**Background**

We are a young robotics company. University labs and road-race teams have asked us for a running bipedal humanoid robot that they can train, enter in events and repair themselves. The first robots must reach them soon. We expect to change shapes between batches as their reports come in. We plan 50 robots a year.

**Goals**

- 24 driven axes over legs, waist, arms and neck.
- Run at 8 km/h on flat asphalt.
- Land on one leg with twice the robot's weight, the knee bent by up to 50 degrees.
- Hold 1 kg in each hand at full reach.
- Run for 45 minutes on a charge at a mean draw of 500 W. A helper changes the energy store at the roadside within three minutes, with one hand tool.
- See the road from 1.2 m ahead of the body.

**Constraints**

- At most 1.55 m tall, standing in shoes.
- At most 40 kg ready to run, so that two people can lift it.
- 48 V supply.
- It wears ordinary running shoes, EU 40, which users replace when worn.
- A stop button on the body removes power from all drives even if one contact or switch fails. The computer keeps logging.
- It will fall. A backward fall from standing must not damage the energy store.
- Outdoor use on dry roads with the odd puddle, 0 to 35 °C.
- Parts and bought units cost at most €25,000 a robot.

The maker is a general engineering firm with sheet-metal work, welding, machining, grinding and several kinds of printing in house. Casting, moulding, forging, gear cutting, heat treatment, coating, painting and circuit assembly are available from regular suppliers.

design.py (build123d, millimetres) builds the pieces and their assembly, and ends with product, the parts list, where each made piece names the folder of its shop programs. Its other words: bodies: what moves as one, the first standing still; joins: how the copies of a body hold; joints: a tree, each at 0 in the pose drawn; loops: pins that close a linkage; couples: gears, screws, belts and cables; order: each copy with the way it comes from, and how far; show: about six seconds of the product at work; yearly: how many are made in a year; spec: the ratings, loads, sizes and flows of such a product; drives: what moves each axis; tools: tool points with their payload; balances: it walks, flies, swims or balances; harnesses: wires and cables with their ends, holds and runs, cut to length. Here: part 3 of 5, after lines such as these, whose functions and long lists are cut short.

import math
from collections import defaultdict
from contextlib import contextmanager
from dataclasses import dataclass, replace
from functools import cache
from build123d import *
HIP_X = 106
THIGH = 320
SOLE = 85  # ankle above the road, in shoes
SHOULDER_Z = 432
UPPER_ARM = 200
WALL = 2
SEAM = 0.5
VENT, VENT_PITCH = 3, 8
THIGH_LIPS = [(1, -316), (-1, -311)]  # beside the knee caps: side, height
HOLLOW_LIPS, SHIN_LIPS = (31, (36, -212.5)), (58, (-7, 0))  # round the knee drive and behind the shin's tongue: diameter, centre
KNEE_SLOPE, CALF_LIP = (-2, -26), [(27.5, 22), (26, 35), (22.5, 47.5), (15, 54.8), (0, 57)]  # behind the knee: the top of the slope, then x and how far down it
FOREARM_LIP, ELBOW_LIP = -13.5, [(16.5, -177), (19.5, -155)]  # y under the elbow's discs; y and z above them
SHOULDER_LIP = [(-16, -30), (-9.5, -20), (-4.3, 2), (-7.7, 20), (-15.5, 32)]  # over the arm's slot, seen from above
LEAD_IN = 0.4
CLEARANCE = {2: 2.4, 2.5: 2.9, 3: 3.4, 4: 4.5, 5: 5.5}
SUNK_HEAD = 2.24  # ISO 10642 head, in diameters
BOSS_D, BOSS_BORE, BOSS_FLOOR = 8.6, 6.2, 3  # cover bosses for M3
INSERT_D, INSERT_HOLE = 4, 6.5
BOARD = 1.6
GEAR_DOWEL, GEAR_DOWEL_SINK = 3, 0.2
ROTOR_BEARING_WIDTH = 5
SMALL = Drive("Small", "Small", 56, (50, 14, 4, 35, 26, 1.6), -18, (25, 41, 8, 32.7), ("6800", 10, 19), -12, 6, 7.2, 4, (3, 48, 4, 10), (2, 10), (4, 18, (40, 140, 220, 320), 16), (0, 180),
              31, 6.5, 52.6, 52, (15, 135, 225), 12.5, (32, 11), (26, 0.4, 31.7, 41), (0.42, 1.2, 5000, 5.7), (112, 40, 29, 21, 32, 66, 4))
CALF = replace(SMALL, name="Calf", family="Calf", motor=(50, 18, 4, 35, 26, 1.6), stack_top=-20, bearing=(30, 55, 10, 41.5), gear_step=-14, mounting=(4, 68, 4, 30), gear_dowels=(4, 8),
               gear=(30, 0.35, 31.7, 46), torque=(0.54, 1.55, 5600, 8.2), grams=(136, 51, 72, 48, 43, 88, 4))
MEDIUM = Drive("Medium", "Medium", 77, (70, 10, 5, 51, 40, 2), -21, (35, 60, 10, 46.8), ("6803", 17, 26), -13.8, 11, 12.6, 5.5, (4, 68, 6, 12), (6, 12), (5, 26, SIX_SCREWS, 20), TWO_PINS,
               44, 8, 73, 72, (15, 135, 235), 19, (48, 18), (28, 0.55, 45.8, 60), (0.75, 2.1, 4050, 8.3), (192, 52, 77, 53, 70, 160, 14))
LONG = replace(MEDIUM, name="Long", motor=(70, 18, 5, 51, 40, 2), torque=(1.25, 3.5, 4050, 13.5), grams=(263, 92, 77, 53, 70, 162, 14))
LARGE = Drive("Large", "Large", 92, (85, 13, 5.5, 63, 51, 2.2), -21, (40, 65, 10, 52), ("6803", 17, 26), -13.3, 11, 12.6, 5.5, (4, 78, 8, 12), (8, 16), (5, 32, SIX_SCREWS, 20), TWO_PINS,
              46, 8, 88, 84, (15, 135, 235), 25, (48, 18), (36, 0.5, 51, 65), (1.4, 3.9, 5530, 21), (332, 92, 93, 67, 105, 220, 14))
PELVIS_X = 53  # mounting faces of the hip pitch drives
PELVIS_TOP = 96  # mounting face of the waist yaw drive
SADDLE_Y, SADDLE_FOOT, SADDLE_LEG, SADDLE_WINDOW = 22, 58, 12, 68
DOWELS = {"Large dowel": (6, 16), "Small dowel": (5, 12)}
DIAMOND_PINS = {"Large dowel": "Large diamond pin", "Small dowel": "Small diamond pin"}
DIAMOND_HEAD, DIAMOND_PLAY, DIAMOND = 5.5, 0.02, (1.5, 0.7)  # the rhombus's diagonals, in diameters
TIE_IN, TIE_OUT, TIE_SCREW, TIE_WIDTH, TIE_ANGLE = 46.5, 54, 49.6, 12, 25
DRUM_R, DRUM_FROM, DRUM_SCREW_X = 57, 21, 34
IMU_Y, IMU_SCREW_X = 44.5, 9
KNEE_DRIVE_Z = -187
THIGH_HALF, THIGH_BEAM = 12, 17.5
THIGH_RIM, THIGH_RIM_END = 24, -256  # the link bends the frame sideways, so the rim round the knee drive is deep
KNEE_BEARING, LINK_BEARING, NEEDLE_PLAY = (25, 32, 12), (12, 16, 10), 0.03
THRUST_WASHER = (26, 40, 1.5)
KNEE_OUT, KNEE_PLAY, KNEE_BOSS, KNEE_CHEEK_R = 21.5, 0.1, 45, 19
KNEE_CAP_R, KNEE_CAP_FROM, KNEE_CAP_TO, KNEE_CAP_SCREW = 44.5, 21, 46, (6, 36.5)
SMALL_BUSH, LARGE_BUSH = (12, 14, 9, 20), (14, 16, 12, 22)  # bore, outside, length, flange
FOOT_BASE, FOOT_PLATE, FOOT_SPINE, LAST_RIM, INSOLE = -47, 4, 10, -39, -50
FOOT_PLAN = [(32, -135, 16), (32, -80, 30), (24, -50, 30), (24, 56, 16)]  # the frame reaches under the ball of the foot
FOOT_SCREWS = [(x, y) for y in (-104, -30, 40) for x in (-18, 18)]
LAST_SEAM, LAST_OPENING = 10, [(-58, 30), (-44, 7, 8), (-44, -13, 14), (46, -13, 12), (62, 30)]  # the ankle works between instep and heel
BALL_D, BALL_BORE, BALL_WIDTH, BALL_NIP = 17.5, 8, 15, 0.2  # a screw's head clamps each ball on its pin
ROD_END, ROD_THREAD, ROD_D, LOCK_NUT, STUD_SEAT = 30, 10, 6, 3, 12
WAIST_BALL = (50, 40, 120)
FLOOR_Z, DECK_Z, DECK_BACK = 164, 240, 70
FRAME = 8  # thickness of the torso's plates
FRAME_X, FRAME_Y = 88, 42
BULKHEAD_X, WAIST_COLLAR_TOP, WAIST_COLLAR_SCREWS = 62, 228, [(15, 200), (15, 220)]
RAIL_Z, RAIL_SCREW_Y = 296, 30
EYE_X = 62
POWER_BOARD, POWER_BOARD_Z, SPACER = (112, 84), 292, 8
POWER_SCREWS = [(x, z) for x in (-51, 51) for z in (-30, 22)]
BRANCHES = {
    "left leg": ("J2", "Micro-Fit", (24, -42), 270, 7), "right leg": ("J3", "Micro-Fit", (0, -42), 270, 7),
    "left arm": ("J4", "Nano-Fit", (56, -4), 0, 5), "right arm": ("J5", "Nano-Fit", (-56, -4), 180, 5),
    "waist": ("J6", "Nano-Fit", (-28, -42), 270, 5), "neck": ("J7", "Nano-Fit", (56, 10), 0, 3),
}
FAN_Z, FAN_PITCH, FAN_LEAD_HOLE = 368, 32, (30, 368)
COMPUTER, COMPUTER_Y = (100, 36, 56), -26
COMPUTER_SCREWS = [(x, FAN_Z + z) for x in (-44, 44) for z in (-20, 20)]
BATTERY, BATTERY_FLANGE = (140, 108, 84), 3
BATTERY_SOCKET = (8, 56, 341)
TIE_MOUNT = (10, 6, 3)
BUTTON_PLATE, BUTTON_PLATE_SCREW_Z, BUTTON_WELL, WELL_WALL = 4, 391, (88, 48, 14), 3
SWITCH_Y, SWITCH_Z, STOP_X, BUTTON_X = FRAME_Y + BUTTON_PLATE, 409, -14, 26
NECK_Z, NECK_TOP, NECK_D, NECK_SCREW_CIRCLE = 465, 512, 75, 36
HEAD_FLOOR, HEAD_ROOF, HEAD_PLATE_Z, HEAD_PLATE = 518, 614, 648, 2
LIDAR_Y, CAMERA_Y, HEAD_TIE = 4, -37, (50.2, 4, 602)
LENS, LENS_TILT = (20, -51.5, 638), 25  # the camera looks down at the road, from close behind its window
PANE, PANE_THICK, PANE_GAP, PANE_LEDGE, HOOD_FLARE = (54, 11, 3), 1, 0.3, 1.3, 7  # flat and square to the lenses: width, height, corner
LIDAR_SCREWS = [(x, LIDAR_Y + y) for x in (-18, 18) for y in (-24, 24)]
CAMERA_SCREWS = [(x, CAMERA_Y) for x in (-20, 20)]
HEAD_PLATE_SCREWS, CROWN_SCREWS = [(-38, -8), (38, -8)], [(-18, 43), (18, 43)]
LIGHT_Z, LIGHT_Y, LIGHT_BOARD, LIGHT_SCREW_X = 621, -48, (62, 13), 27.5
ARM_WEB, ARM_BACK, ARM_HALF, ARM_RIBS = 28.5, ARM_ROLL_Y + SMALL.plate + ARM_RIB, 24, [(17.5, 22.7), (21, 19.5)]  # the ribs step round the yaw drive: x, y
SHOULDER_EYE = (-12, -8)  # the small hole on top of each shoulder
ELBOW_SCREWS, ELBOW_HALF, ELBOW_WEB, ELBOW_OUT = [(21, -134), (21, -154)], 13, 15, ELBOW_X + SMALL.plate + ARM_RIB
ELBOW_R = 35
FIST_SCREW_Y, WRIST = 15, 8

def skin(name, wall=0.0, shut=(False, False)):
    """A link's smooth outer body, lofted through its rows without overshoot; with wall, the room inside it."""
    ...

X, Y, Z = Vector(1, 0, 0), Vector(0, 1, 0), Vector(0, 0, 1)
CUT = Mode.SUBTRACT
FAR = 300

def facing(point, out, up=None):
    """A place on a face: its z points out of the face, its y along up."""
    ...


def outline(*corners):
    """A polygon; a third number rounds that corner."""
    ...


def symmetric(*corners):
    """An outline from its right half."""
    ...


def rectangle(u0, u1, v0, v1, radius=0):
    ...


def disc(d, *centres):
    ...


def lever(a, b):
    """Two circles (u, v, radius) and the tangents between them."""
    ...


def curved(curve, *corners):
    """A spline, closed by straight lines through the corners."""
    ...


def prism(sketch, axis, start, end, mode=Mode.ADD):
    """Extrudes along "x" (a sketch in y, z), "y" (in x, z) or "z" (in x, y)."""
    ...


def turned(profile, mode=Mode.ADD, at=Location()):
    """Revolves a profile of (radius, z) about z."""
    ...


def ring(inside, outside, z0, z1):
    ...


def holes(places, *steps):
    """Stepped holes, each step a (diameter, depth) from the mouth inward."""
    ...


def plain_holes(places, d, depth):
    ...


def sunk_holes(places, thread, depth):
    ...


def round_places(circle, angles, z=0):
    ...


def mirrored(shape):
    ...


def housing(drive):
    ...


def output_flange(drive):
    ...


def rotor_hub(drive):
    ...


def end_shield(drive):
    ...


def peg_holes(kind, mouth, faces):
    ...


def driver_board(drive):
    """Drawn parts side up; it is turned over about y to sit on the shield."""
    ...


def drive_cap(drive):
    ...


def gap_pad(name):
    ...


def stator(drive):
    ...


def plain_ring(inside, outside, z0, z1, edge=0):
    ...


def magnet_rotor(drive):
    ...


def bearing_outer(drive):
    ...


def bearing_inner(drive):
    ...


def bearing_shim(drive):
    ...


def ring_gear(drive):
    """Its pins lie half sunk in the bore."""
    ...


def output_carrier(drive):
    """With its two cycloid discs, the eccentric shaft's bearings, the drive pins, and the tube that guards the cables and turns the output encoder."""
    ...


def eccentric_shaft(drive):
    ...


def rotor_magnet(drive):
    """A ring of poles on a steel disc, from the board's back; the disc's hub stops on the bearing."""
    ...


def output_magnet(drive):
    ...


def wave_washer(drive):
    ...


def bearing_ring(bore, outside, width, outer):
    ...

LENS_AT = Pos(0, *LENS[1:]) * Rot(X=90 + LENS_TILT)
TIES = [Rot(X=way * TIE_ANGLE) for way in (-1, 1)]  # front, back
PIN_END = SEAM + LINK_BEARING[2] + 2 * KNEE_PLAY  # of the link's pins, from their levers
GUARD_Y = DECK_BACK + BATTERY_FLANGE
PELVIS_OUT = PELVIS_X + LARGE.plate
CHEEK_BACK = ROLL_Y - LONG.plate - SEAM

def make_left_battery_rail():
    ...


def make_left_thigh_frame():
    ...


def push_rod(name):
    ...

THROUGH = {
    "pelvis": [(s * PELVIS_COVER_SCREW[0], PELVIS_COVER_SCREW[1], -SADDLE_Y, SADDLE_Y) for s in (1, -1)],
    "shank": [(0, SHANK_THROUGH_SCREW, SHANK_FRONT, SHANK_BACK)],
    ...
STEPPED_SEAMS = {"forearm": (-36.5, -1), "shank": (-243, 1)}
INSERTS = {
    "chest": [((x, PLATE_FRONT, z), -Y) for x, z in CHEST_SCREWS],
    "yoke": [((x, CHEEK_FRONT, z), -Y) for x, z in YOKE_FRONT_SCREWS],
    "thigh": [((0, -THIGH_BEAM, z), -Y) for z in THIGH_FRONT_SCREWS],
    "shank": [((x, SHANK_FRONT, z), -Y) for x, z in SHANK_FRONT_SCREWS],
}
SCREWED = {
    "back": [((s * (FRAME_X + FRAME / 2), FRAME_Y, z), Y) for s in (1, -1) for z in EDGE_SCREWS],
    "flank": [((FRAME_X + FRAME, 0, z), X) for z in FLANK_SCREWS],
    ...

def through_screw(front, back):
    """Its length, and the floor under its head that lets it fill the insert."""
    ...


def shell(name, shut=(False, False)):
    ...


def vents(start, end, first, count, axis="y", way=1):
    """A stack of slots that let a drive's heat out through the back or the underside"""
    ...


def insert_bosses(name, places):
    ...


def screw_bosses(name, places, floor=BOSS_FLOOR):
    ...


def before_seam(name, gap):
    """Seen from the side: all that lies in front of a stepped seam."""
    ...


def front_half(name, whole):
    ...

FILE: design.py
def back_half(name, whole):
    with BuildPart() as piece:
        add(whole)
        if name in STEPPED_SEAMS:
            prism(before_seam(name, SEAM / 2), "x", -FAR, FAR, CUT)
        else:
            split(bisect_by=Plane.XZ.offset(-SEAM / 2), keep=Keep.BOTTOM)
        if name in THROUGH:
            screw_bosses(name, [facing((x, back, z), Y) for x, z, _, back in THROUGH[name]], through_screw(*THROUGH[name][0][2:])[1])
        screw_bosses(name, [facing(*p) for p in SCREWED.get(name, [])])
    return piece.part


CHEST_EDGE = [(-120, 167), (-45, 167, 4), (-57, 222, 60), (-57, 368, 40), (-20, 396), (0, 396), (0, 500), (-120, 500)]
BACK_EDGE = [(120, 150), (FRAME_Y - 2, 150), (FRAME_Y - 2, 388, 8), (20, 396), (0, 396), (0, 500), (120, 500)]
HATCH = (-85, 85, 233, 362, 5)


def chest_slot():
    return rectangle(-3, 3, 392, 484, 2.5)


def chest_inlet():
    with BuildSketch() as smile:
        with BuildLine():
            Spline((-73, 357), (-45, 347), (0, 345), (45, 347), (73, 357))
            Spline((-73, 354), (-50, 338), (0, 333), (50, 338), (73, 354))
            Line((-73, 354), (-73, 357))
            Line((73, 354), (73, 357))
        make_face()
    return smile.sketch


@cache
def torso_shell():
    with BuildPart() as piece:
        add(skin("torso"))
        turned([(0, 450), (55, 450), (54, 460), (44, 486, 2), (42, 488), (0, 488)])  # collar
        add(skin("torso", WALL, (False, True)), mode=CUT)
        turned([(0, 448), (52, 448), (52, 459), (42, 485), (NECK_D / 2 + 1.5, 485), (NECK_D / 2 + 1.5, 490), (0, 490)], CUT)
        for s in (1, -1):
            prism(disc(95, (0, SHOULDER_Z)), "x", s * 99.4, s * 120, CUT)
            prism(disc(87, (0, SHOULDER_Z)), "x", s * 95, s * 120, CUT)
            prism(rectangle(s * (EYE_X - 4), s * (EYE_X + 4), -13, 13, 3), "z", 470, 490, CUT)
        prism(disc(40, (WAIST_BALL[1] + 2, 144)), "x", -FAR, FAR, CUT)  # the waist's rods lean out here in a roll
    return piece.part


def make_chest():
    with BuildPart() as piece:
        add(torso_shell())
        prism(outline(*CHEST_EDGE), "x", -FAR, FAR, Mode.INTERSECT)
        for window in (chest_slot(), chest_inlet(), *[lever((s * 43, 359, 1.4), (s * 63, 362, 0.9)) for s in (1, -1)]):
            prism(window, "y", -FAR, 0, CUT)
        insert_bosses("torso", [facing(*p) for p in INSERTS["chest"]])
    return piece.part


def make_chest_strip():
    with BuildPart() as piece:
        with Locations((0, 0.8, 0)):  # sunk in its slot
            add(torso_shell())
        prism(chest_slot(), "y", -FAR, 0, Mode.INTERSECT)
    return piece.part


def make_inlet_grille():
    with BuildPart() as piece:
        add(shell("torso"))
        prism(chest_inlet(), "y", -FAR, 0, Mode.INTERSECT)
        prism(disc(4, *[(x, 339 + x * x / 650) for x in range(-48, 49, 6)]), "y", -FAR, 0, CUT)
    return piece.part


def make_race_bib():
    with BuildPart() as piece:
        add(skin("torso", -0.5))
        prism(rectangle(-78, 78, 238, 319, 2), "y", -FAR, 0, Mode.INTERSECT)
        add(skin("torso", -0.08), mode=CUT)
    return piece.part


def button_well(grow=0):
    width, height, corner = BUTTON_WELL
    return rectangle(-width / 2 - grow, width / 2 + grow, SWITCH_Z - height / 2 - grow, SWITCH_Z + height / 2 + grow, corner + grow)


def make_back():
    with BuildPart() as piece:
        add(torso_shell())
        prism(outline(*BACK_EDGE), "x", -FAR, FAR, Mode.INTERSECT)
        prism(rectangle(*HATCH), "y", 0, FAR, CUT)
        for z in (367, 372.5, 378):  # air outlet
            prism(rectangle(-42, 42, z - 1.5, z + 1.5, 1.4), "y", 0, FAR, CUT)
        with BuildPart():  # the well's wall shrouds the buttons and bears on their plate
            prism(button_well(WELL_WALL), "y", SWITCH_Y, FAR)
            add(skin("torso", WALL / 2), mode=Mode.INTERSECT)
        prism(button_well(), "y", SWITCH_Y, FAR, CUT)
        screw_bosses("torso", [facing(*p) for p in SCREWED["back"]])
    return piece.part


def make_battery_hatch():
    left, right, low, high, corner = HATCH
    with BuildPart() as piece:
        add(shell("torso"))
        prism(rectangle(left + SEAM, right - SEAM, low + SEAM, high - SEAM, corner), "y", 0, FAR, Mode.INTERSECT)
        screw_bosses("torso", [facing(*p) for p in SCREWED["hatch"]])
    return piece.part


@cache
def torso_flank():
    with BuildPart() as piece:
        add(torso_shell())
        for edge in (CHEST_EDGE, BACK_EDGE):
            prism(outline(*edge), "x", -FAR, FAR, CUT)
        split(bisect_by=Plane.YZ.offset(SEAM / 2))
    return piece.part


@cache
def make_left_flank():
    with BuildPart() as piece:
        add(torso_flank())
        split(bisect_by=Plane.XY.offset(WAIST_COLLAR_TOP + SEAM))
        screw_bosses("torso", [facing(*p) for p in SCREWED["flank"]])
    return piece.part


@cache
def make_left_waist_collar():
    with BuildPart() as piece:
        add(torso_flank())
        split(bisect_by=Plane.XY.offset(WAIST_COLLAR_TOP), keep=Keep.BOTTOM)
        with BuildPart():  # a web behind the chest carries the rim
            add(skin("torso", WALL / 2))
            prism(rectangle(SEAM / 2, FAR, -FAR, -30), "z", 161.5, 188, Mode.INTERSECT)
            add(skin("torso", 2 * WALL + 1.5), mode=CUT)
            with BuildPart(mode=CUT):
                prism(rectangle(-FAR, CHEST_EDGE[1][0] + SEAM, CHEST_EDGE[1][1] - SEAM, 200), "x", -FAR, FAR)
                add(skin("torso", WALL + SEAM), mode=CUT)
        screw_bosses("torso", [facing(*p) for p in SCREWED["waist"]])
    return piece.part


def make_neck_sleeve():
    r = NECK_D / 2
    with BuildPart() as piece:
        turned([(r - WALL, 478), (r, 478), (r, 489), (r + 2, 489), (r + 2, 494), (r, 496), (r, 530), (r - WALL, 530), (r - WALL, NECK_TOP + WALL), (12, NECK_TOP + WALL), (12, NECK_TOP), (r - WALL, NECK_TOP)])
        add(skin("head", -0.3, (True, True)).moved(Pos(0, 0, 0.3)), mode=CUT)
        plain_holes(round_places(NECK_SCREW_CIRCLE, (45, 135, 225, 315), NECK_TOP + WALL), CLEARANCE[4], WALL)
    return piece.part


VISOR_EDGE = [(-90, 648), (-46, 646, 25), (-20, 622, 25), (-20, 566, 40), (-38, 533, 15), (-90, 526)]
CROWN_SEAM = 634


@cache
def head_shell():
    with BuildPart(mode=Mode.PRIVATE) as room:
        add(skin("head", WALL, (True, True)))
        add(skin("face", -WALL), mode=CUT)
        split(bisect_by=Plane.XY.offset(HEAD_FLOOR))
    with BuildPart() as piece:
        add(skin("head"))
        add(skin("face"), mode=CUT)  # the lidar looks out through the open face
        prism(disc(56, (0, LIDAR_Y)), "z", HEAD_ROOF - 20, HEAD_ROOF + 4, CUT)
        add(room.part, mode=CUT)
    return piece.part


def light_window(grow=0):
    return rectangle(-23 - grow, 23 + grow, LIGHT_Z - 3 - grow, LIGHT_Z + 3 + grow, 2.8)


def pane(z, grow=0):
    """The camera window's outline, z in front of the lenses. It is tinted like the visor"""
    width, height, corner = PANE
    return rectangle(-width / 2 - grow, width / 2 + grow, -height / 2 - grow, height / 2 + grow, corner + grow).moved(Pos(0, 0, z))


def make_camera_window():
    with BuildPart() as piece:
        extrude(pane(0), amount=PANE_THICK)
    return piece.part


def make_visor():
    places = [facing((s * LIGHT_SCREW_X, LIGHT_Y - BOARD, LIGHT_Z + 2), -Y) for s in (1, -1)]
    with BuildPart() as piece:
        add(head_shell())
        prism(outline(*VISOR_EDGE), "x", -FAR, FAR, Mode.INTERSECT)
        insert_bosses("head", places)
        with BuildPart():  # a hood, with a ledge for the camera's window
            extrude(pane(PANE_GAP - PANE_LEDGE, 1.2).moved(LENS_AT), amount=20, taper=-HOOD_FLARE)
            add(skin("head", WALL / 2), mode=Mode.INTERSECT)
        extrude(pane(PANE_GAP, 0.2).moved(LENS_AT), amount=20, taper=-HOOD_FLARE, mode=CUT)
        extrude(pane(PANE_GAP, -PANE_LEDGE).moved(LENS_AT), amount=-2 * PANE_LEDGE, mode=CUT)
        prism(light_window(), "y", -FAR, -50, CUT)
    return piece.part


def make_light_bar():
    with BuildPart() as piece:
        add(skin("head", -0.5))
        prism(light_window(), "y", -FAR, -55, Mode.INTERSECT)
    return piece.part


def make_helmet():
    with BuildPart() as piece:
        add(head_shell())
        prism(outline(*VISOR_EDGE), "x", -FAR, FAR, CUT)
        split(bisect_by=Plane.XY.offset(CROWN_SEAM), keep=Keep.BOTTOM)
        with BuildPart():
            prism(disc(BOSS_D, *HEAD_PLATE_SCREWS, *CROWN_SCREWS), "z", 590, HEAD_PLATE_Z)
            prism(rectangle(-HEAD_PLATE_SCREWS[1][0], HEAD_PLATE_SCREWS[1][0], -10, -6), "z", 590, 604)
            add(skin("face", -WALL / 2), mode=CUT)
        x, y, z = HEAD_TIE
        prism(rectangle(y - 6, y + 6, z - 4, z + 4, 1), "x", x, x + 1.5)  # flat for a tie mount
        plain_holes([Pos(*p, HEAD_PLATE_Z) for p in HEAD_PLATE_SCREWS + CROWN_SCREWS], INSERT_D, INSERT_HOLE)
        holes(round_places(NECK_SCREW_CIRCLE, (45, 135, 225, 315), HEAD_FLOOR + 40), (7.6, 0), (7.6, 40), (CLEARANCE[4], 40), (CLEARANCE[4], 50))
        plain_holes([Pos(0, 0, HEAD_FLOOR)], 22, 8)
    return piece.part


def make_crown():
    with BuildPart() as piece:
        add(head_shell())
        prism(outline(*VISOR_EDGE), "x", -FAR, FAR, CUT)
        split(bisect_by=Plane.XY.offset(CROWN_SEAM + 0.3))
        screw_bosses("head", [Pos(*p, HEAD_PLATE_Z + HEAD_PLATE) for p in CROWN_SCREWS], 2)
    return piece.part


PELVIS_EDGE = [(22, -66), (23, -30), (30, 0), (48, 36), (64, 54), (90, 76)]


@cache
def pelvis_shell():
    def scoops(inset):
        for s in (1, -1):
            prism(curved([(s * (x - inset), z + inset * (z > 0)) for x, z in PELVIS_EDGE], (s * 100, 76), (s * 100, -66)), "y", -FAR, FAR, CUT)

    with BuildPart(mode=Mode.PRIVATE) as room:
        add(skin("pelvis", WALL, (True, True)))
        scoops(WALL)
    with BuildPart() as piece:
        add(skin("pelvis"))
        scoops(0)
        prism(disc(2 * DRUM_R + 1), "x", -FAR, FAR, CUT)
        add(room.part, mode=CUT)
        for s in (1, -1):
            prism(disc(2 * DRUM_R + 6), "x", s * PELVIS_OUT, s * FAR, CUT)
        prism(symmetric((18, -42), (38, -SADDLE_Y - 2), (PELVIS_X + SEAM, -SADDLE_Y - SEAM), (PELVIS_X + SEAM, SADDLE_Y + SEAM), (38, SADDLE_Y + 3), (16, 49.5)), "z", PELVIS_TOP, PELVIS_TOP + 8, CUT)
        prism(rectangle(-PELVIS_OUT - SEAM, PELVIS_OUT + SEAM, -SADDLE_Y - SEAM, SADDLE_Y + SEAM), "z", 40, SADDLE_WINDOW, CUT)
        vents(-16, 16, -24, 12)
    return piece.part


def pelvis_half(half, tie):
    with BuildPart() as piece:
        add(half("pelvis", pelvis_shell()))
        screw_bosses("pelvis", [tie * facing((0, 0, -TIE_OUT), -Z)])
    return piece.part


def make_pelvis_front():
    return pelvis_half(front_half, TIES[0])


def make_pelvis_back():
    return pelvis_half(back_half, TIES[1])


def make_hip_drum():
    with BuildPart() as piece:
        with BuildSketch(Plane.YZ.offset(DRUM_FROM)):
            Circle(DRUM_R)
            with BuildSketch(mode=CUT):
                Circle(DRUM_R - WALL)
                for way in (1, -1):  # lands on the tie bars
                    with Locations(Rot(Z=way * TIE_ANGLE) * Pos(0, -TIE_OUT)):
                        Rectangle(30, 5, align=(Align.CENTER, Align.MAX), mode=CUT)
        extrude(amount=PELVIS_OUT - DRUM_FROM)
        prism(rectangle(0, FAR, -SADDLE_Y - SEAM, SADDLE_Y + SEAM), "z", 30, SADDLE_WINDOW, CUT)
        prism(disc(MEDIUM.d + 2), "z", 30, SADDLE_WINDOW, CUT)
        vents(DRUM_FROM + 6, PELVIS_X - 2, -VENT_PITCH, 3, "z", -1)
        holes([tie * facing((DRUM_SCREW_X, 0, -DRUM_R), -Z) for tie in TIES], (3 * SUNK_HEAD, 0), (3 * SUNK_HEAD, 0.2), (CLEARANCE[3], 1.86), (CLEARANCE[3], 4))
    return piece.part


@cache
def make_left_hip_cover():
    with BuildPart() as piece:
        add(shell("hip", (False, True)))
        split(bisect_by=Plane.YZ.offset(PELVIS_OUT + 0.7 - HIP_X))
        vents(-30, 10, -22, 5)
        screw_bosses("hip", [facing(*p) for p in SCREWED["hip"]])
    return piece.part


@cache
def yoke_shell():
    with BuildPart() as piece:
        add(shell("yoke"))
        prism(outline((-70, -88), (70, -48), (70, 60), (-70, 60)), "y", CHEEK_BACK - SEAM, FAR, CUT)  # swings round the hip cover
    return piece.part


@cache
def thigh_shell():
    with BuildPart() as piece:
        add(shell("thigh"))
        hollow = [(0, 0), (-60, -50), (-60, -80), (90, -80), (90, 150), (62, 133), (38, 112, 30), (14, 68, 30), (14, 14)]  # the calf folds into it
        with BuildPart():  # its wall keeps fingers from the crank and the loom
            prism(outline(*[(c[0] - 2, c[1] + 1 - THIGH, *c[2:]) for c in hollow]), "x", -FAR, FAR)
            add(skin("thigh", WALL / 2), mode=Mode.INTERSECT)
            prism(rectangle(-FAR, FAR, -FAR, FAR), "z", -2 * THIGH, KNEE_CAP_R + 3 - THIGH, CUT)
            prism(rectangle(-THIGH_HALF - 0.8, THIGH_HALF + 0.8, -FAR, FAR), "z", -THIGH, 0, CUT)
            prism(rectangle(-THIGH_RIM - 0.8, 0, -FAR, FAR), "z", THIGH_RIM_END - 0.8, 0, CUT)
            prism(disc(LARGE.d + 2, (0, KNEE_DRIVE_Z)), "x", -FAR, 0, CUT)
            prism(disc(*HOLLOW_LIPS), "x", -FAR, 0, CUT)
        prism(outline(*[(c[0], c[1] - THIGH, *c[2:]) for c in hollow]), "x", -FAR, FAR, CUT)
        for s, z in THIGH_LIPS:
            edge = s * (KNEE_CAP_FROM - SEAM)
            prism(disc(2 * KNEE_CAP_R + 3, (0, -THIGH)), "x", edge, s * FAR, CUT)
            prism(outline((edge, z - 25), (edge, z, 20), (edge + s * 11, z + 20), (edge + s * 11, z - 25)), "y", -FAR, 5 - KNEE_CAP_R, CUT)
        vents(-43.5, -14, -184, 7)
        vents(14, 35, -184, 7)
    return piece.part


@cache
def knee_cap():
    """The cap on a knee's +x side, about the knee's centre."""
    r, a, b = KNEE_CAP_R, KNEE_CAP_FROM, KNEE_CAP_TO
    axis, post = facing((0, 0, 0), X), facing((THIGH_HALF, *KNEE_CAP_SCREW), X)
    with BuildPart() as piece:
        turned([(0, THIGH_HALF), (r, THIGH_HALF), (r, b - 3, 14), (12, b, 60), (7, b), (5.5, b - 0.8), (0, b - 0.8)], at=axis)
        with BuildPart(mode=CUT):
            turned([(0, THIGH_HALF), (r + 1, THIGH_HALF), (r + 1, a), (r - WALL, a), (r - WALL, b - 3 - WALL, 12), (12, b - WALL, 58), (0, b - WALL)], at=axis)
            extrude(outline((a - 1, 30), (34, -2, 20), (34, -60), (a - 1, -60)).moved(Rot(X=65) * Plane.XZ.location), amount=60, both=True)  # the shank swings under it
            prism(rectangle(-r, 38, 18, 60), "x", a - 1, KNEE_OUT + PIN_END + 1)  # link and loom come down from the thigh
            prism(disc(BOSS_D, KNEE_CAP_SCREW), "x", THIGH_HALF, b, CUT)
        holes([post * Rot(X=180)], (CLEARANCE[3], 0), (CLEARANCE[3], BOSS_FLOOR), (BOSS_BORE, BOSS_FLOOR), (BOSS_BORE, b))
    return piece.part


@cache
def shank_shell():
    with BuildPart() as piece:
        add(shell("shank"))
        prism(outline((-20, 30), (-20, -20), KNEE_SLOPE, (60, -88), (60, 30)), "x", -FAR, FAR, CUT)  # back of the knee
        lip = curved([*CALF_LIP, *[(-x, v) for x, v in CALF_LIP[-2::-1]]], (0, 10))
        extrude(lip.moved(Pos(0, *KNEE_SLOPE) * Rot(X=-45)), amount=WALL, both=True, mode=CUT)
        for s in (1, -1):
            prism(rectangle(-60, 60, -26, 30), "x", s * 19, s * FAR, CUT)
        prism(disc(*SHIN_LIPS), "x", -20, 20, CUT)
        prism(outline((12, -290), (17, -224.5, 7), (50, -224.5), (50, -290)), "x", -FAR, FAR, CUT)  # the push rods run out to the heel
        vents(-16, 16, -184, 11)
    return piece.part


@cache
def shoulder_shell():
    with BuildPart() as piece:
        add(shell("shoulder", (False, True)))
        prism(outline((-37, 24, 38), (-49, -56), (70, -56), (70, 86)), "y", -31.5, ARM_BACK + 1, CUT)  # the arm lifts in this slot
        prism(curved(SHOULDER_LIP, (0, SHOULDER_LIP[-1][1]), (0, SHOULDER_LIP[0][1])), "z", 0, FAR, CUT)
        plain_holes([Pos(*SHOULDER_EYE, FAR)], 4, FAR)
    return piece.part


@cache
def arm_shell():
    with BuildPart() as piece:
        add(shell("arm"))
        prism(outline((-60, -55), (60, -47), (60, 60), (-60, 60)), "y", ARM_BACK - 0.3, FAR, CUT)
    return piece.part


@cache
def elbow_shell():
    with BuildPart() as piece:
        add(skin("elbow"))
        prism(disc(63, (0, -UPPER_ARM)), "x", -ELBOW_OUT, ELBOW_OUT)
        add(skin("elbow", WALL), mode=CUT)
        prism(disc(59.4, (0, -UPPER_ARM)), "x", -FAR, FAR, CUT)
        prism(swing := disc(88, (0, -UPPER_ARM)), "x", ELBOW_OUT - 0.3, FAR, CUT)
        prism(swing & symmetric(*ELBOW_LIP), "x", ELBOW_OUT - WALL - SEAM, FAR, CUT)
    return piece.part


@cache
def forearm_shell():
    drum = lambda inset: [(0, inset - 35), (ELBOW_R - inset, inset - 35, 3.5 - inset), (ELBOW_R - inset, 37 - inset, 3.5 - inset), (0, 37 - inset)]
    fold = outline((25, 0), (28, 60), (-70, 60), (-70, -93), (-8, -39, 12))
    with BuildPart() as piece:
        add(skin("forearm"))
        prism(fold & rectangle(-FAR, FOREARM_LIP, -FAR, FAR), "x", -FAR, FAR, CUT)
        turned(drum(0), at=facing((0, 0, 0), X, Y))
        add(skin("forearm", WALL), mode=CUT)
        turned(drum(WALL), CUT, facing((0, 0, 0), X, Y))
        prism(fold, "x", -32, 34.3, CUT)  # the upper arm folds into it
    return piece.part


@cache
def make_left_fist():
    with BuildPart() as piece:
        add(skin("palm"))
        for y, reach in ((-25, 97), (-8, 100), (9, 98), (26, 93)):
            with BuildPart() as finger:
                prism(outline((20, -62, 7), (25, -reach + 3, 12), (-24, -reach, 12), (-33, -66, 9), (-12, -58, 7)), "y", y - 7.8, y + 7.8)
                fillet([edge for face in finger.faces().filter_by(Axis.Y) for edge in face.edges()], 6)
        thumb = [Vector(-2, -19, -36), Vector(-10, -39, -60), Vector(-26, -39, -82)]
        for a, b, r in zip(thumb, thumb[1:], (11, 8.5)):
            length = (b - a).length
            turned([(0, -r), (r, -r, r - 1), (r, length + r, r - 1), (0, length + r)], at=facing(a, b - a))
        turned([(0, -13), (21.5, -13, 1.5), (21.5, -7, 1.5), (0, -7)])  # wrist ring
        plain_holes([Pos(0, s * FIST_SCREW_Y, 0) for s in (1, -1)], INSERT_D, INSERT_HOLE)
    return piece.part


def under_insole(mode):
    prism(outline((90, INSOLE), (-125, INSOLE, 150), (-200, INSOLE + 15), (-200, -100), (90, -100)), "x", -FAR, FAR, mode)

def under_midsole(mode):
    prism(outline((90, 7 - SOLE), (-95, 7 - SOLE, 150), (-150, 23 - SOLE, 150), (-192, 50 - SOLE), (-192, -100), (90, -100)), "x", -FAR, FAR, mode)


@cache
def foot_form():
    """It fills the shoe as a foot does, with an instep for the laces and a heel for the counter; the foot's frame carries the load."""
    with BuildPart() as piece:
        add(skin("upper", WALL + 0.2, (True, True)))
        under_insole(CUT)
        with BuildPart(mode=CUT):
            add(skin("upper", 2 * WALL + 0.2, (True, True)))
            split(bisect_by=Plane.XY.offset(LAST_RIM))
        prism(outline(*LAST_OPENING), "x", -FAR, FAR, CUT)
        prism(symmetric(*[(x + 0.3, y + math.copysign(0.3, y), r) for x, y, r in FOOT_PLAN]), "z", FOOT_BASE, LAST_RIM, CUT)
        sunk_holes([facing((*p, INSOLE), -Z) for p in FOOT_SCREWS], 3, FOOT_BASE - INSOLE)
    return piece.part


@cache
def make_left_last():
    with BuildPart() as piece:
        add(foot_form())
        split(bisect_by=Plane.XZ.offset(SEAM / 2 - LAST_SEAM))
    return piece.part


@cache
def make_left_heel_cup():
    with BuildPart() as piece:
        add(foot_form())
        split(bisect_by=Plane.XZ.offset(-SEAM / 2 - LAST_SEAM), keep=Keep.BOTTOM)
    return piece.part


# ---------------------------------------------------------------- bought: shoes
@cache
def make_left_shoe_upper():
    with BuildPart() as piece:
        add(shell("upper", (True, True)))
        under_insole(CUT)
        prism(symmetric((24, -36, 18), (34, 10, 60), (29, 62, 26)), "z", -20, 40, CUT)  # collar
    return piece.part


@cache
def make_left_shoe_laces():
    with BuildPart() as piece:
        with BuildSketch(Plane.XY.offset(-30)):
            add(symmetric((17, -118, 10), (22, -38, 3)))
            for k, y in enumerate(range(-104, -44, 14)):
                add(rectangle(-25 - k / 2, 25 + k / 2, y - 3, y + 3, 2.5))
        extrude(amount=70)
        add(skin("upper", -3), mode=Mode.INTERSECT)
        add(skin("upper", -0.1), mode=CUT)
        for y in range(-97, -50, 14):
            prism(rectangle(-13, 13, y - 2.5, y + 2.5, 2), "z", -30, 40, CUT)
    return piece.part


@cache
def make_left_shoe_midsole():
    with BuildPart() as piece:
        add(skin("sole"))
        under_insole(Mode.INTERSECT)
        under_midsole(CUT)
        prism(lever((0, -30, 5), (0, 80, 11)), "z", -100, 13 - SOLE, CUT)
    return piece.part


@cache
def make_left_shoe_outsole():
    with BuildPart() as piece:
        add(skin("sole"))
        under_midsole(Mode.INTERSECT)
        prism(lever((0, -20, 7), (0, 80, 15)), "z", -100, -60, CUT)  # the heel is two pads
        prism(disc(14, (0, -46)), "z", -100, -60, CUT)
        prism(lever((0, -118, 3), (0, -78, 14)), "z", -100, -60, CUT)
    return piece.part


# ---------------------------------------------------------------- bought: units
def make_battery():
    width, length, height = BATTERY
    low = DECK_Z + FRAME
    with BuildPart() as piece:
        prism(rectangle(-width / 2, width / 2, low, low + height, 4), "y", DECK_BACK - length, DECK_BACK)
        prism(rectangle(-width / 2 - 4, width / 2 + 4, RAIL_Z - 4, RAIL_Z + 4), "y", DECK_BACK - length, FRAME_Y)
        x, y, z = BATTERY_SOCKET
        prism(rectangle(x - 40, x, low + height - 2, z + 6, 1.5), "y", y - 10, y + 10)  # the socket's hood, which is also the grip
        prism(rectangle(-52, 52, DECK_Z - 2, low + 2, 3), "y", DECK_BACK, GUARD_Y)
    return piece.part


def make_computer():
    width, depth, height = COMPUTER
    with BuildPart() as piece:
        prism(rectangle(-width / 2, width / 2, FAN_Z - height / 2, FAN_Z + height / 2, 3), "y", COMPUTER_Y, COMPUTER_Y + depth)
        with Locations(*[(0, COMPUTER_Y + 6, FAN_Z + z) for z in range(-12, 13, 4)]):
            Box(width, 12, 2.5, mode=CUT)  # fins
        prism(disc(7, *COMPUTER_SCREWS), "y", -FRAME_Y, COMPUTER_Y)
        plain_holes([facing((x, -FRAME_Y, z), -Y) for x, z in COMPUTER_SCREWS], 3, 8)
    return piece.part


def make_fan():
    with BuildPart() as piece:
        prism(rectangle(-20, 20, -20, 20, 3), "z", 0, 10)
        prism(disc(37.4), "z", 0, 10, CUT)
        prism(disc(3.5, *[(x * FAN_PITCH / 2, y * FAN_PITCH / 2) for x in (1, -1) for y in (1, -1)]), "z", 0, 10, CUT)
        prism(disc(21), "z", 0, 9.5)
        with Locations(*round_places(29, (0, 120, 240), 1)):
            Box(10, 2, 2)
        with Locations(*[p * Rot(X=35) for p in round_places(27, [k * 360 / 7 for k in range(7)], 6)]):
            Box(8.5, 9, 0.8)
    return piece.part


def make_lidar():
    with BuildPart() as piece:
        prism(rectangle(-32.5, 32.5, LIDAR_Y - 32.5, LIDAR_Y + 32.5, 8), "z", HEAD_ROOF + 2, HEAD_PLATE_Z)
        turned([(0, 572), (27, 572, 25), (27, HEAD_ROOF + 2), (0, HEAD_ROOF + 2)], at=Pos(0, LIDAR_Y, 0))
        plain_holes([Pos(*p, HEAD_PLATE_Z) for p in LIDAR_SCREWS], 3, 6)
    return piece.part


def make_depth_camera():
    with BuildPart() as piece:
        prism(rectangle(-28, 28, HEAD_PLATE_Z - 15, HEAD_PLATE_Z, 3), "y", CAMERA_Y - 6, CAMERA_Y + 6)
        for s in (1, -1):
            turned(ring(0, 7, -12, 0), at=LENS_AT * Pos(s * LENS[0], 0))
        plain_holes([Pos(*p, HEAD_PLATE_Z) for p in CAMERA_SCREWS], 3, 6)
    return piece.part


def make_inertial_unit():
    with BuildPart() as piece:
        prism(rectangle(-13, 13, IMU_Y - 4.5, IMU_Y + 4.5, 1.5), "z", PELVIS_TOP - 20, PELVIS_TOP)
        plain_holes([Pos(s * IMU_SCREW_X, IMU_Y, PELVIS_TOP) for s in (1, -1)], 3, 6)
    return piece.part


def revolved(*profile):
    with BuildPart() as piece:
        turned(profile)
    return piece.part


def make_stop_button():
    return revolved((0, -34), (7.5, -34), (7.5, -10), (8, -10), (8, 0), (10, 0), (10, 5), (7, 5), (7, 13), (15, 13), (15, 27, 6), (0, 27))


def make_stop_button_nut():
    return plain_ring(16, 20, -WALL - 4, -WALL)


def make_power_button():
    return revolved((0, -22), (5.5, -22), (5.5, -12), (6, -12), (6, 0), (7, 0), (7, 1), (6.5, 1.5), (0, 1.5))


def make_power_button_nut():
    return plain_ring(12, 15, -WALL - 2, -WALL)


def make_lifting_eye():
    with BuildPart() as piece:
        turned([(0, -FRAME), (2.5, -FRAME), (2.5, 0), (6, 0), (6, 2), (3, 5), (0, 5)])
        with Locations(facing((0, 0, 13), X, Y)):
            Torus(9, 2.2)
    return piece.part


def make_rod_end():
    """The ball's bore runs along y, the shank along -z."""
    with BuildPart() as piece:
        prism(disc(22), "y", -3.25, 3.25)
        chamfer(piece.edges().filter_by(GeomType.CIRCLE), 1.5)
        turned([(0, -ROD_END), (4.8, -ROD_END), (4.8, -16), (3.1, -12), (3.1, -9), (0, -9)])
        Sphere(BALL_D / 2 + 0.03, rotation=(90, 0, 0), mode=CUT)
        plain_holes([facing((0, 0, -ROD_END), -Z)], ROD_D, ROD_THREAD + 2)
    return piece.part


def make_rod_end_ball():
    bore, end = BALL_BORE / 2, BALL_WIDTH / 2
    with BuildPart() as piece:
        Sphere(BALL_D / 2, rotation=(90, 0, 0))
        prism(disc(2 * BALL_D), "y", -end, end, Mode.INTERSECT)
        prism(disc(BALL_BORE + 2.6), "y", -end, end)
        turned([(0, -end), (bore + 0.35, -end), (bore, 0.5 - end), (bore, end - 0.5), (bore + 0.35, end), (0, end)], CUT, facing((0, 0, 0), Y))
    return piece.part


def flanged_bush(bore, outside, length, flange):
    return revolved((bore / 2, 1), (flange / 2, 1), (flange / 2, 0), (outside / 2, 0), (outside / 2, 1.6 - length), (outside / 2 - 0.2, 1 - length), (bore / 2, 1 - length))


def needle_cup(bore, outside, width):
    """Cup and needles as one ring"""
    return plain_ring(bore + NEEDLE_PLAY, outside, 0, width, 0.3)


def dowel(d, length):
    return revolved((0, 0), (0.4 * d, 0), (d / 2, d / 10), (d / 2, length - d / 10), (0.4 * d, length), (0, length))


def diamond_pin(d, length):
    r, head, neck, c = d / 2, (d - DIAMOND_PLAY) / 2, length - DIAMOND_HEAD - SEAM, LEAD_IN
    tip, waist = (r * diagonal for diagonal in DIAMOND)
    with BuildPart() as piece:
        turned([(0, 0), (r - c, 0), (r, c), (r, neck), (head, neck), (head, length - c), (head - c, length), (0, length)])
        with BuildSketch(Plane.XY.offset(neck)):
            Circle(d)
            add(outline((tip, 0), (0, waist), (-tip, 0), (0, -waist)), mode=CUT)
        extrude(amount=length - neck, mode=CUT)
    return piece.part


def hexagon(flats, z0, z1, mode=Mode.ADD):
    with BuildSketch() as sketch:
        RegularPolygon(flats / 2, 6, major_radius=False)
    prism(sketch.sketch, "z", z0, z1, mode)


def nut(d, flats, height):
    with BuildPart() as piece:
        hexagon(flats, 0, height)
        prism(disc(d), "z", 0, height, CUT)
    return piece.part


def make_lock_nut():
    return nut(ROD_D, 10, LOCK_NUT)


def make_fan_nut():
    return nut(3, 5.5, 2.4)


def make_board_spacer():
    return nut(3, 5.5, SPACER)


def make_insert():
    return plain_ring(3, INSERT_D, -4, 0)


def make_long_insert():
    return plain_ring(3, INSERT_D, -6, 0)


def make_tie_mount():
    width, length, height = TIE_MOUNT
    with BuildPart() as piece:
        prism(rectangle(-width / 2, width / 2, -length / 2, length / 2, 1), "z", 0, height)
        prism(rectangle(-1.5, 1.5, 0.8, 2), "x", -width, width, CUT)
    return piece.part


def make_thrust_washer():
    return plain_ring(*THRUST_WASHER[:2], 0, THRUST_WASHER[2], LEAD_IN)


def plain_board(size, screws_, sockets=()):
    with BuildPart() as piece:
        prism(rectangle(-size[0] / 2, size[0] / 2, -size[1] / 2, size[1] / 2), "z", 0, BOARD)
        prism(disc(3.2, *screws_), "z", 0, BOARD, CUT)
        for _, kind, mouth, faces, _ in sockets:
            peg_holes(kind, mouth, faces)
    return piece.part


def make_power_board():
    return plain_board(POWER_BOARD, POWER_SCREWS, BRANCHES.values())


def make_light_board():
    return plain_board(LIGHT_BOARD, [(s * LIGHT_SCREW_X, 0) for s in (1, -1)])


SCREW_KINDS = {"Cap": "ISO4762", "Button": "ISO7380", "Countersunk": "ISO10642"}


def screw(kind, d, length):
    r, tip = d / 2, [(0, -length), (0.38 * d, -length), (d / 2, 0.12 * d - length)]
    if kind == "Cap":
        head, top = [(r, 0), (0.75 * d + 0.5, 0), (0.75 * d + 0.5, d)], d
    elif kind == "Button":
        head, top = [(r, 0), (0.95 * d, 0), (0.95 * d, 0.08 * d), (0.86 * d, 0.22 * d), (0.4 * d, 0.55 * d)], 0.55 * d
    else:
        head, top = [(r, r - SUNK_HEAD * r), (SUNK_HEAD * r, 0)], 0
    with BuildPart() as piece:
        turned([*tip, *head, (0, top)])
        hexagon((0.8 if kind == "Cap" else 0.62) * d, top - 0.4 * d, top, CUT)
    return piece.part


# ---------------------------------------------------------------- pieces that share a form
def make_small_housing():
    return housing(SMALL)


def make_small_rotor_hub():
    return rotor_hub(SMALL)


def make_small_stator():
    return stator(SMALL)


def make_small_magnet_rotor():
    return magnet_rotor(SMALL)


def make_small_ring_gear():
    return ring_gear(SMALL)


def make_small_output_carrier():
    return output_carrier(SMALL)


def make_small_eccentric_shaft():
    return eccentric_shaft(SMALL)


def make_small_output_flange():
    return output_flange(SMALL)


def make_small_end_shield():
    return end_shield(SMALL)


def make_small_drive_cap():
    return drive_cap(SMALL)


def make_small_driver():
    return driver_board(SMALL)


def make_small_output_bearing_outer_ring():
    return bearing_outer(SMALL)


def make_small_output_bearing_inner_ring():
    return bearing_inner(SMALL)


def make_small_rotor_encoder_ring():
    return rotor_magnet(SMALL)


def make_small_output_encoder_ring():
    return output_magnet(SMALL)


def make_small_wave_washer():
    return wave_washer(SMALL)


def make_calf_housing():
    return housing(CALF)


def make_calf_rotor_hub():
    return rotor_hub(CALF)


def make_calf_stator():
    return stator(CALF)


def make_calf_magnet_rotor():
    return magnet_rotor(CALF)


def make_calf_ring_gear():
    return ring_gear(CALF)


def make_calf_output_carrier():
    return output_carrier(CALF)


def make_calf_eccentric_shaft():
    return eccentric_shaft(CALF)


def make_calf_output_flange():
    return output_flange(CALF)


def make_calf_drive_cap():
    return drive_cap(CALF)


def make_calf_driver():
    return driver_board(CALF)


def make_calf_output_bearing_outer_ring():
    return bearing_outer(CALF)


def make_calf_output_bearing_inner_ring():
    return bearing_inner(CALF)


def make_medium_housing():
    return housing(MEDIUM)


def make_medium_rotor_hub():
    return rotor_hub(MEDIUM)


def make_medium_stator():
    return stator(MEDIUM)


def make_medium_magnet_rotor():
    return magnet_rotor(MEDIUM)


def make_medium_ring_gear():
    return ring_gear(MEDIUM)


def make_medium_output_carrier():
    return output_carrier(MEDIUM)


def make_medium_eccentric_shaft():
    return eccentric_shaft(MEDIUM)


def make_medium_output_flange():
    return output_flange(MEDIUM)


def make_medium_end_shield():
    return end_shield(MEDIUM)


def make_medium_drive_cap():
    return drive_cap(MEDIUM)


def make_medium_driver():
    return driver_board(MEDIUM)


def make_medium_output_bearing_outer_ring():
    return bearing_outer(MEDIUM)


def make_medium_output_bearing_inner_ring():
    return bearing_inner(MEDIUM)


def make_long_housing():
    return housing(LONG)


def make_long_rotor_hub():
    return rotor_hub(LONG)


def make_long_stator():
    return stator(LONG)


def make_long_magnet_rotor():
    return magnet_rotor(LONG)


def make_long_ring_gear():
    return ring_gear(LONG)


def make_long_output_carrier():
    return output_carrier(LONG)


def make_long_eccentric_shaft():
    return eccentric_shaft(LONG)


def make_large_housing():
    return housing(LARGE)


def make_large_rotor_hub():
    return rotor_hub(LARGE)


def make_large_stator():
    return stator(LARGE)


def make_large_magnet_rotor():
    return magnet_rotor(LARGE)


def make_large_ring_gear():
    return ring_gear(LARGE)


def make_large_output_carrier():
    return output_carrier(LARGE)


def make_large_eccentric_shaft():
    return eccentric_shaft(LARGE)


def make_large_output_flange():
    return output_flange(LARGE)


def make_large_end_shield():
    return end_shield(LARGE)


def make_large_drive_cap():
    return drive_cap(LARGE)


def make_large_driver():
    return driver_board(LARGE)


def make_large_output_bearing_outer_ring():
    return bearing_outer(LARGE)


def make_large_output_bearing_inner_ring():
    return bearing_inner(LARGE)


def make_large_rotor_encoder_ring():
    return rotor_magnet(LARGE)


def make_large_output_encoder_ring():
    return output_magnet(LARGE)


def make_large_wave_washer():
    return wave_washer(LARGE)


def make_small_bearing_shim():
    return bearing_shim(SMALL)


def make_calf_bearing_shim():
    return bearing_shim(CALF)


def make_medium_bearing_shim():
    return bearing_shim(MEDIUM)


def make_large_bearing_shim():
    return bearing_shim(LARGE)


def make_small_gear_dowel():
    return dowel(GEAR_DOWEL, SMALL.gear_dowels[1])


def make_calf_gear_dowel():
    return dowel(GEAR_DOWEL, CALF.gear_dowels[1])


def make_medium_gear_dowel():
    return dowel(GEAR_DOWEL, MEDIUM.gear_dowels[1])


def make_large_gear_dowel():
    return dowel(GEAR_DOWEL, LARGE.gear_dowels[1])


def make_gap_pad():
    return gap_pad("Gap pad")


def make_calf_gap_pad():
    return gap_pad("Calf gap pad")


def make_bearing_6800_outer_ring():
    return bearing_ring(*SMALL.rotor_bearing[1:], ROTOR_BEARING_WIDTH, outer=True)


def make_bearing_6800_inner_ring():
    return bearing_ring(*SMALL.rotor_bearing[1:], ROTOR_BEARING_WIDTH, outer=False)


def make_bearing_6803_outer_ring():
    return bearing_ring(*LARGE.rotor_bearing[1:], ROTOR_BEARING_WIDTH, outer=True)


def make_bearing_6803_inner_ring():
    return bearing_ring(*LARGE.rotor_bearing[1:], ROTOR_BEARING_WIDTH, outer=False)


def make_knee_bearing():
    return needle_cup(*KNEE_BEARING)


def make_link_bearing():
    return needle_cup(*LINK_BEARING)


def make_large_dowel():
    return dowel(*DOWELS["Large dowel"])


def make_large_diamond_pin():
    return diamond_pin(*DOWELS["Large dowel"])


def make_small_diamond_pin():
    return diamond_pin(*DOWELS["Small dowel"])


def make_small_dowel():
    return dowel(*DOWELS["Small dowel"])


def make_right_thigh_frame():
    return mirrored(make_left_thigh_frame())


def make_right_battery_rail():
    return mirrored(make_left_battery_rail())


def make_shank_front():
    return front_half("shank", shank_shell())


@cache
def make_left_upper_thigh_front():
    return front_half("yoke", yoke_shell())


def make_right_upper_thigh_front():
    return mirrored(make_left_upper_thigh_front())


@cache
def make_left_thigh_front():
    return front_half("thigh", thigh_shell())


def make_right_thigh_front():
    return mirrored(make_left_thigh_front())


@cache
def make_left_shoulder_front():
    return front_half("shoulder", shoulder_shell())


def make_right_shoulder_front():
    return mirrored(make_left_shoulder_front())


@cache
def make_left_upper_arm_front():
    return front_half("arm", arm_shell())


def make_right_upper_arm_front():
    return mirrored(make_left_upper_arm_front())


@cache
def make_left_elbow_front():
    return front_half("elbow", elbow_shell())


def make_right_elbow_front():
    return mirrored(make_left_elbow_front())


@cache
def make_left_forearm_front():
    return front_half("forearm", forearm_shell())


def make_right_forearm_front():
    return mirrored(make_left_forearm_front())


def make_shank_back():
    return back_half("shank", shank_shell())


@cache
def make_left_upper_thigh_back():
    return back_half("yoke", yoke_shell())


def make_right_upper_thigh_back():
    return mirrored(make_left_upper_thigh_back())


@cache
def make_left_thigh_back():
    return back_half("thigh", thigh_shell())


def make_right_thigh_back():
    return mirrored(make_left_thigh_back())


@cache
def make_left_shoulder_back():
    return back_half("shoulder", shoulder_shell())


def make_right_shoulder_back():
    return mirrored(make_left_shoulder_back())


@cache
def make_left_upper_arm_back():
    return back_half("arm", arm_shell())


def make_right_upper_arm_back():
    return mirrored(make_left_upper_arm_back())


@cache
def make_left_elbow_back():
    return back_half("elbow", elbow_shell())


def make_right_elbow_back():
    return mirrored(make_left_elbow_back())


@cache
def make_left_forearm_back():
    return back_half("forearm", forearm_shell())


def make_right_forearm_back():
    return mirrored(make_left_forearm_back())


def make_right_flank():
    return mirrored(make_left_flank())


def make_right_waist_collar():
    return mirrored(make_left_waist_collar())


def make_right_hip_cover():
    return mirrored(make_left_hip_cover())


def make_right_fist():
    return mirrored(make_left_fist())


def make_right_last():
    return mirrored(make_left_last())


def make_right_heel_cup():
    return mirrored(make_left_heel_cup())


def make_right_shoe_upper():
    return mirrored(make_left_shoe_upper())


def make_right_shoe_laces():
    return mirrored(make_left_shoe_laces())


def make_right_shoe_midsole():
    return mirrored(make_left_shoe_midsole())


def make_right_shoe_outsole():
    return mirrored(make_left_shoe_outsole())


def make_left_outer_knee_cap():
    return knee_cap()


def make_right_inner_knee_cap():
    return knee_cap()


def make_left_inner_knee_cap():
    return mirrored(knee_cap())


def make_right_outer_knee_cap():
    return mirrored(knee_cap())


def make_small_bush():
    return flanged_bush(*SMALL_BUSH)


def make_large_bush():
    return flanged_bush(*LARGE_BUSH)


def make_long_push_rod():
    return push_rod("Long push rod")


def make_short_push_rod():
    return push_rod("Short push rod")


def make_waist_push_rod():
    return push_rod("Waist push rod")


# ---------------------------------------------------------------- the build list: every copy with its place, body and step
PLACES, BODIES, FASTENERS = defaultdict(list), defaultdict(list), {}
JOINS, JOINTS, LOOPS, COUPLES, DRIVES, MODULES, COPIES, TIE_MOUNTS = [], [], [], [], [], {}, {}, {}
BENCHES = [[]]


@dataclass
class Link:
    name: str
    frame: Location

    def point(self, *p):
        return [round(v, 4) for v in (self.frame * Pos(*p)).position]

    def way(self, v):
        return [round(c, 6) for c in (self.frame * Pos(v)).position - self.frame.position]

    def at(self, place):
        """The same body, seen from another place on it."""
        return Link(self.name, self.frame * place)


def copy(link, piece):
    PLACES[piece].append(link.frame)
    BODIES[link.name].append(f"{piece}-{len(PLACES[piece])}")
    return BODIES[link.name][-1]


def step(copies, way, travel=60, **more):
    BENCHES[-1].append({"put": list(copies), "from": way, "travel": travel, **more})


def put(link, piece, way, travel=60, join=None):
    name = copy(link, piece)
    step([name], link.way(way), travel)
    if join:
        JOINS.append([name, *join])
    return name


@contextmanager
def built_aside(name, way, travel=80):
    BENCHES.append([])
    yield
    steps = BENCHES.pop()
    BENCHES[-1].append({"group": name, "steps": steps})
    step(["@" + name], way, travel)


def screws(link, kind, d, length, places, well=4):
    # Class 10.9 or better; in metal they go in with threadlocker, which is not listed as a join
    piece = f"{kind} screw M{d}x{length}"
    FASTENERS[piece] = (kind, d, length)
    step([copy(link.at(p), piece) for p in places], link.at(places[0]).way(Z), length + well)


def inserts(link, host, places, piece="Insert"):
    """Heat-set inserts; each place's z points out of its hole."""
    names = [copy(link.at(p), piece) for p in places]
    JOINS.extend([name, host, "press"] for name in names)
    step(names, link.at(places[0]).way(Z), 8)


def dowels(link, host, piece, places, proud, diamond=False):
    """A pair of pins. Each place's z points out of its hole, and for a diamond pin its y lies along the pair."""
    names = [copy(link.at(p * Pos(0, 0, proud - DOWELS[piece][1])), pin) for p, pin in zip(places, (piece, DIAMOND_PINS[piece] if diamond else piece))]
    JOINS.extend([name, host, "press"] for name in names)
    step(names, link.at(places[0]).way(Z), DOWELS[piece][1])


def tie_mount(name, link, host, at, out, along):
    seat = link.at(facing(at, out, along))
    TIE_MOUNTS[name] = seat, put(seat, "Tie mount", Z, 10, (host, "glue"))


def hinge(name, parent, body, origin, axis, angle=0, span=None):
    """The link that turns on parent about axis, and stands at angle."""
    JOINTS.append({"name": name, "type": "hinge", "on": parent.name, "moves": body, "at": parent.point(origin), "axis": parent.way(axis)})
    if span:
        JOINTS[-1]["range"] = [round(end - angle, 1) for end in span]
    return Link(body, parent.frame * Pos(origin) * Rot(*(axis * angle)))


def bearing(name, fixed, turning, shaft):
    rings = copy(fixed, f"Bearing {name} outer ring"), copy(turning, f"Bearing {name} inner ring")
    # The balls between the rings are not drawn
    JOINS.append([rings[1], shaft, "press"])
    step(rings, fixed.way(-Z), 20)
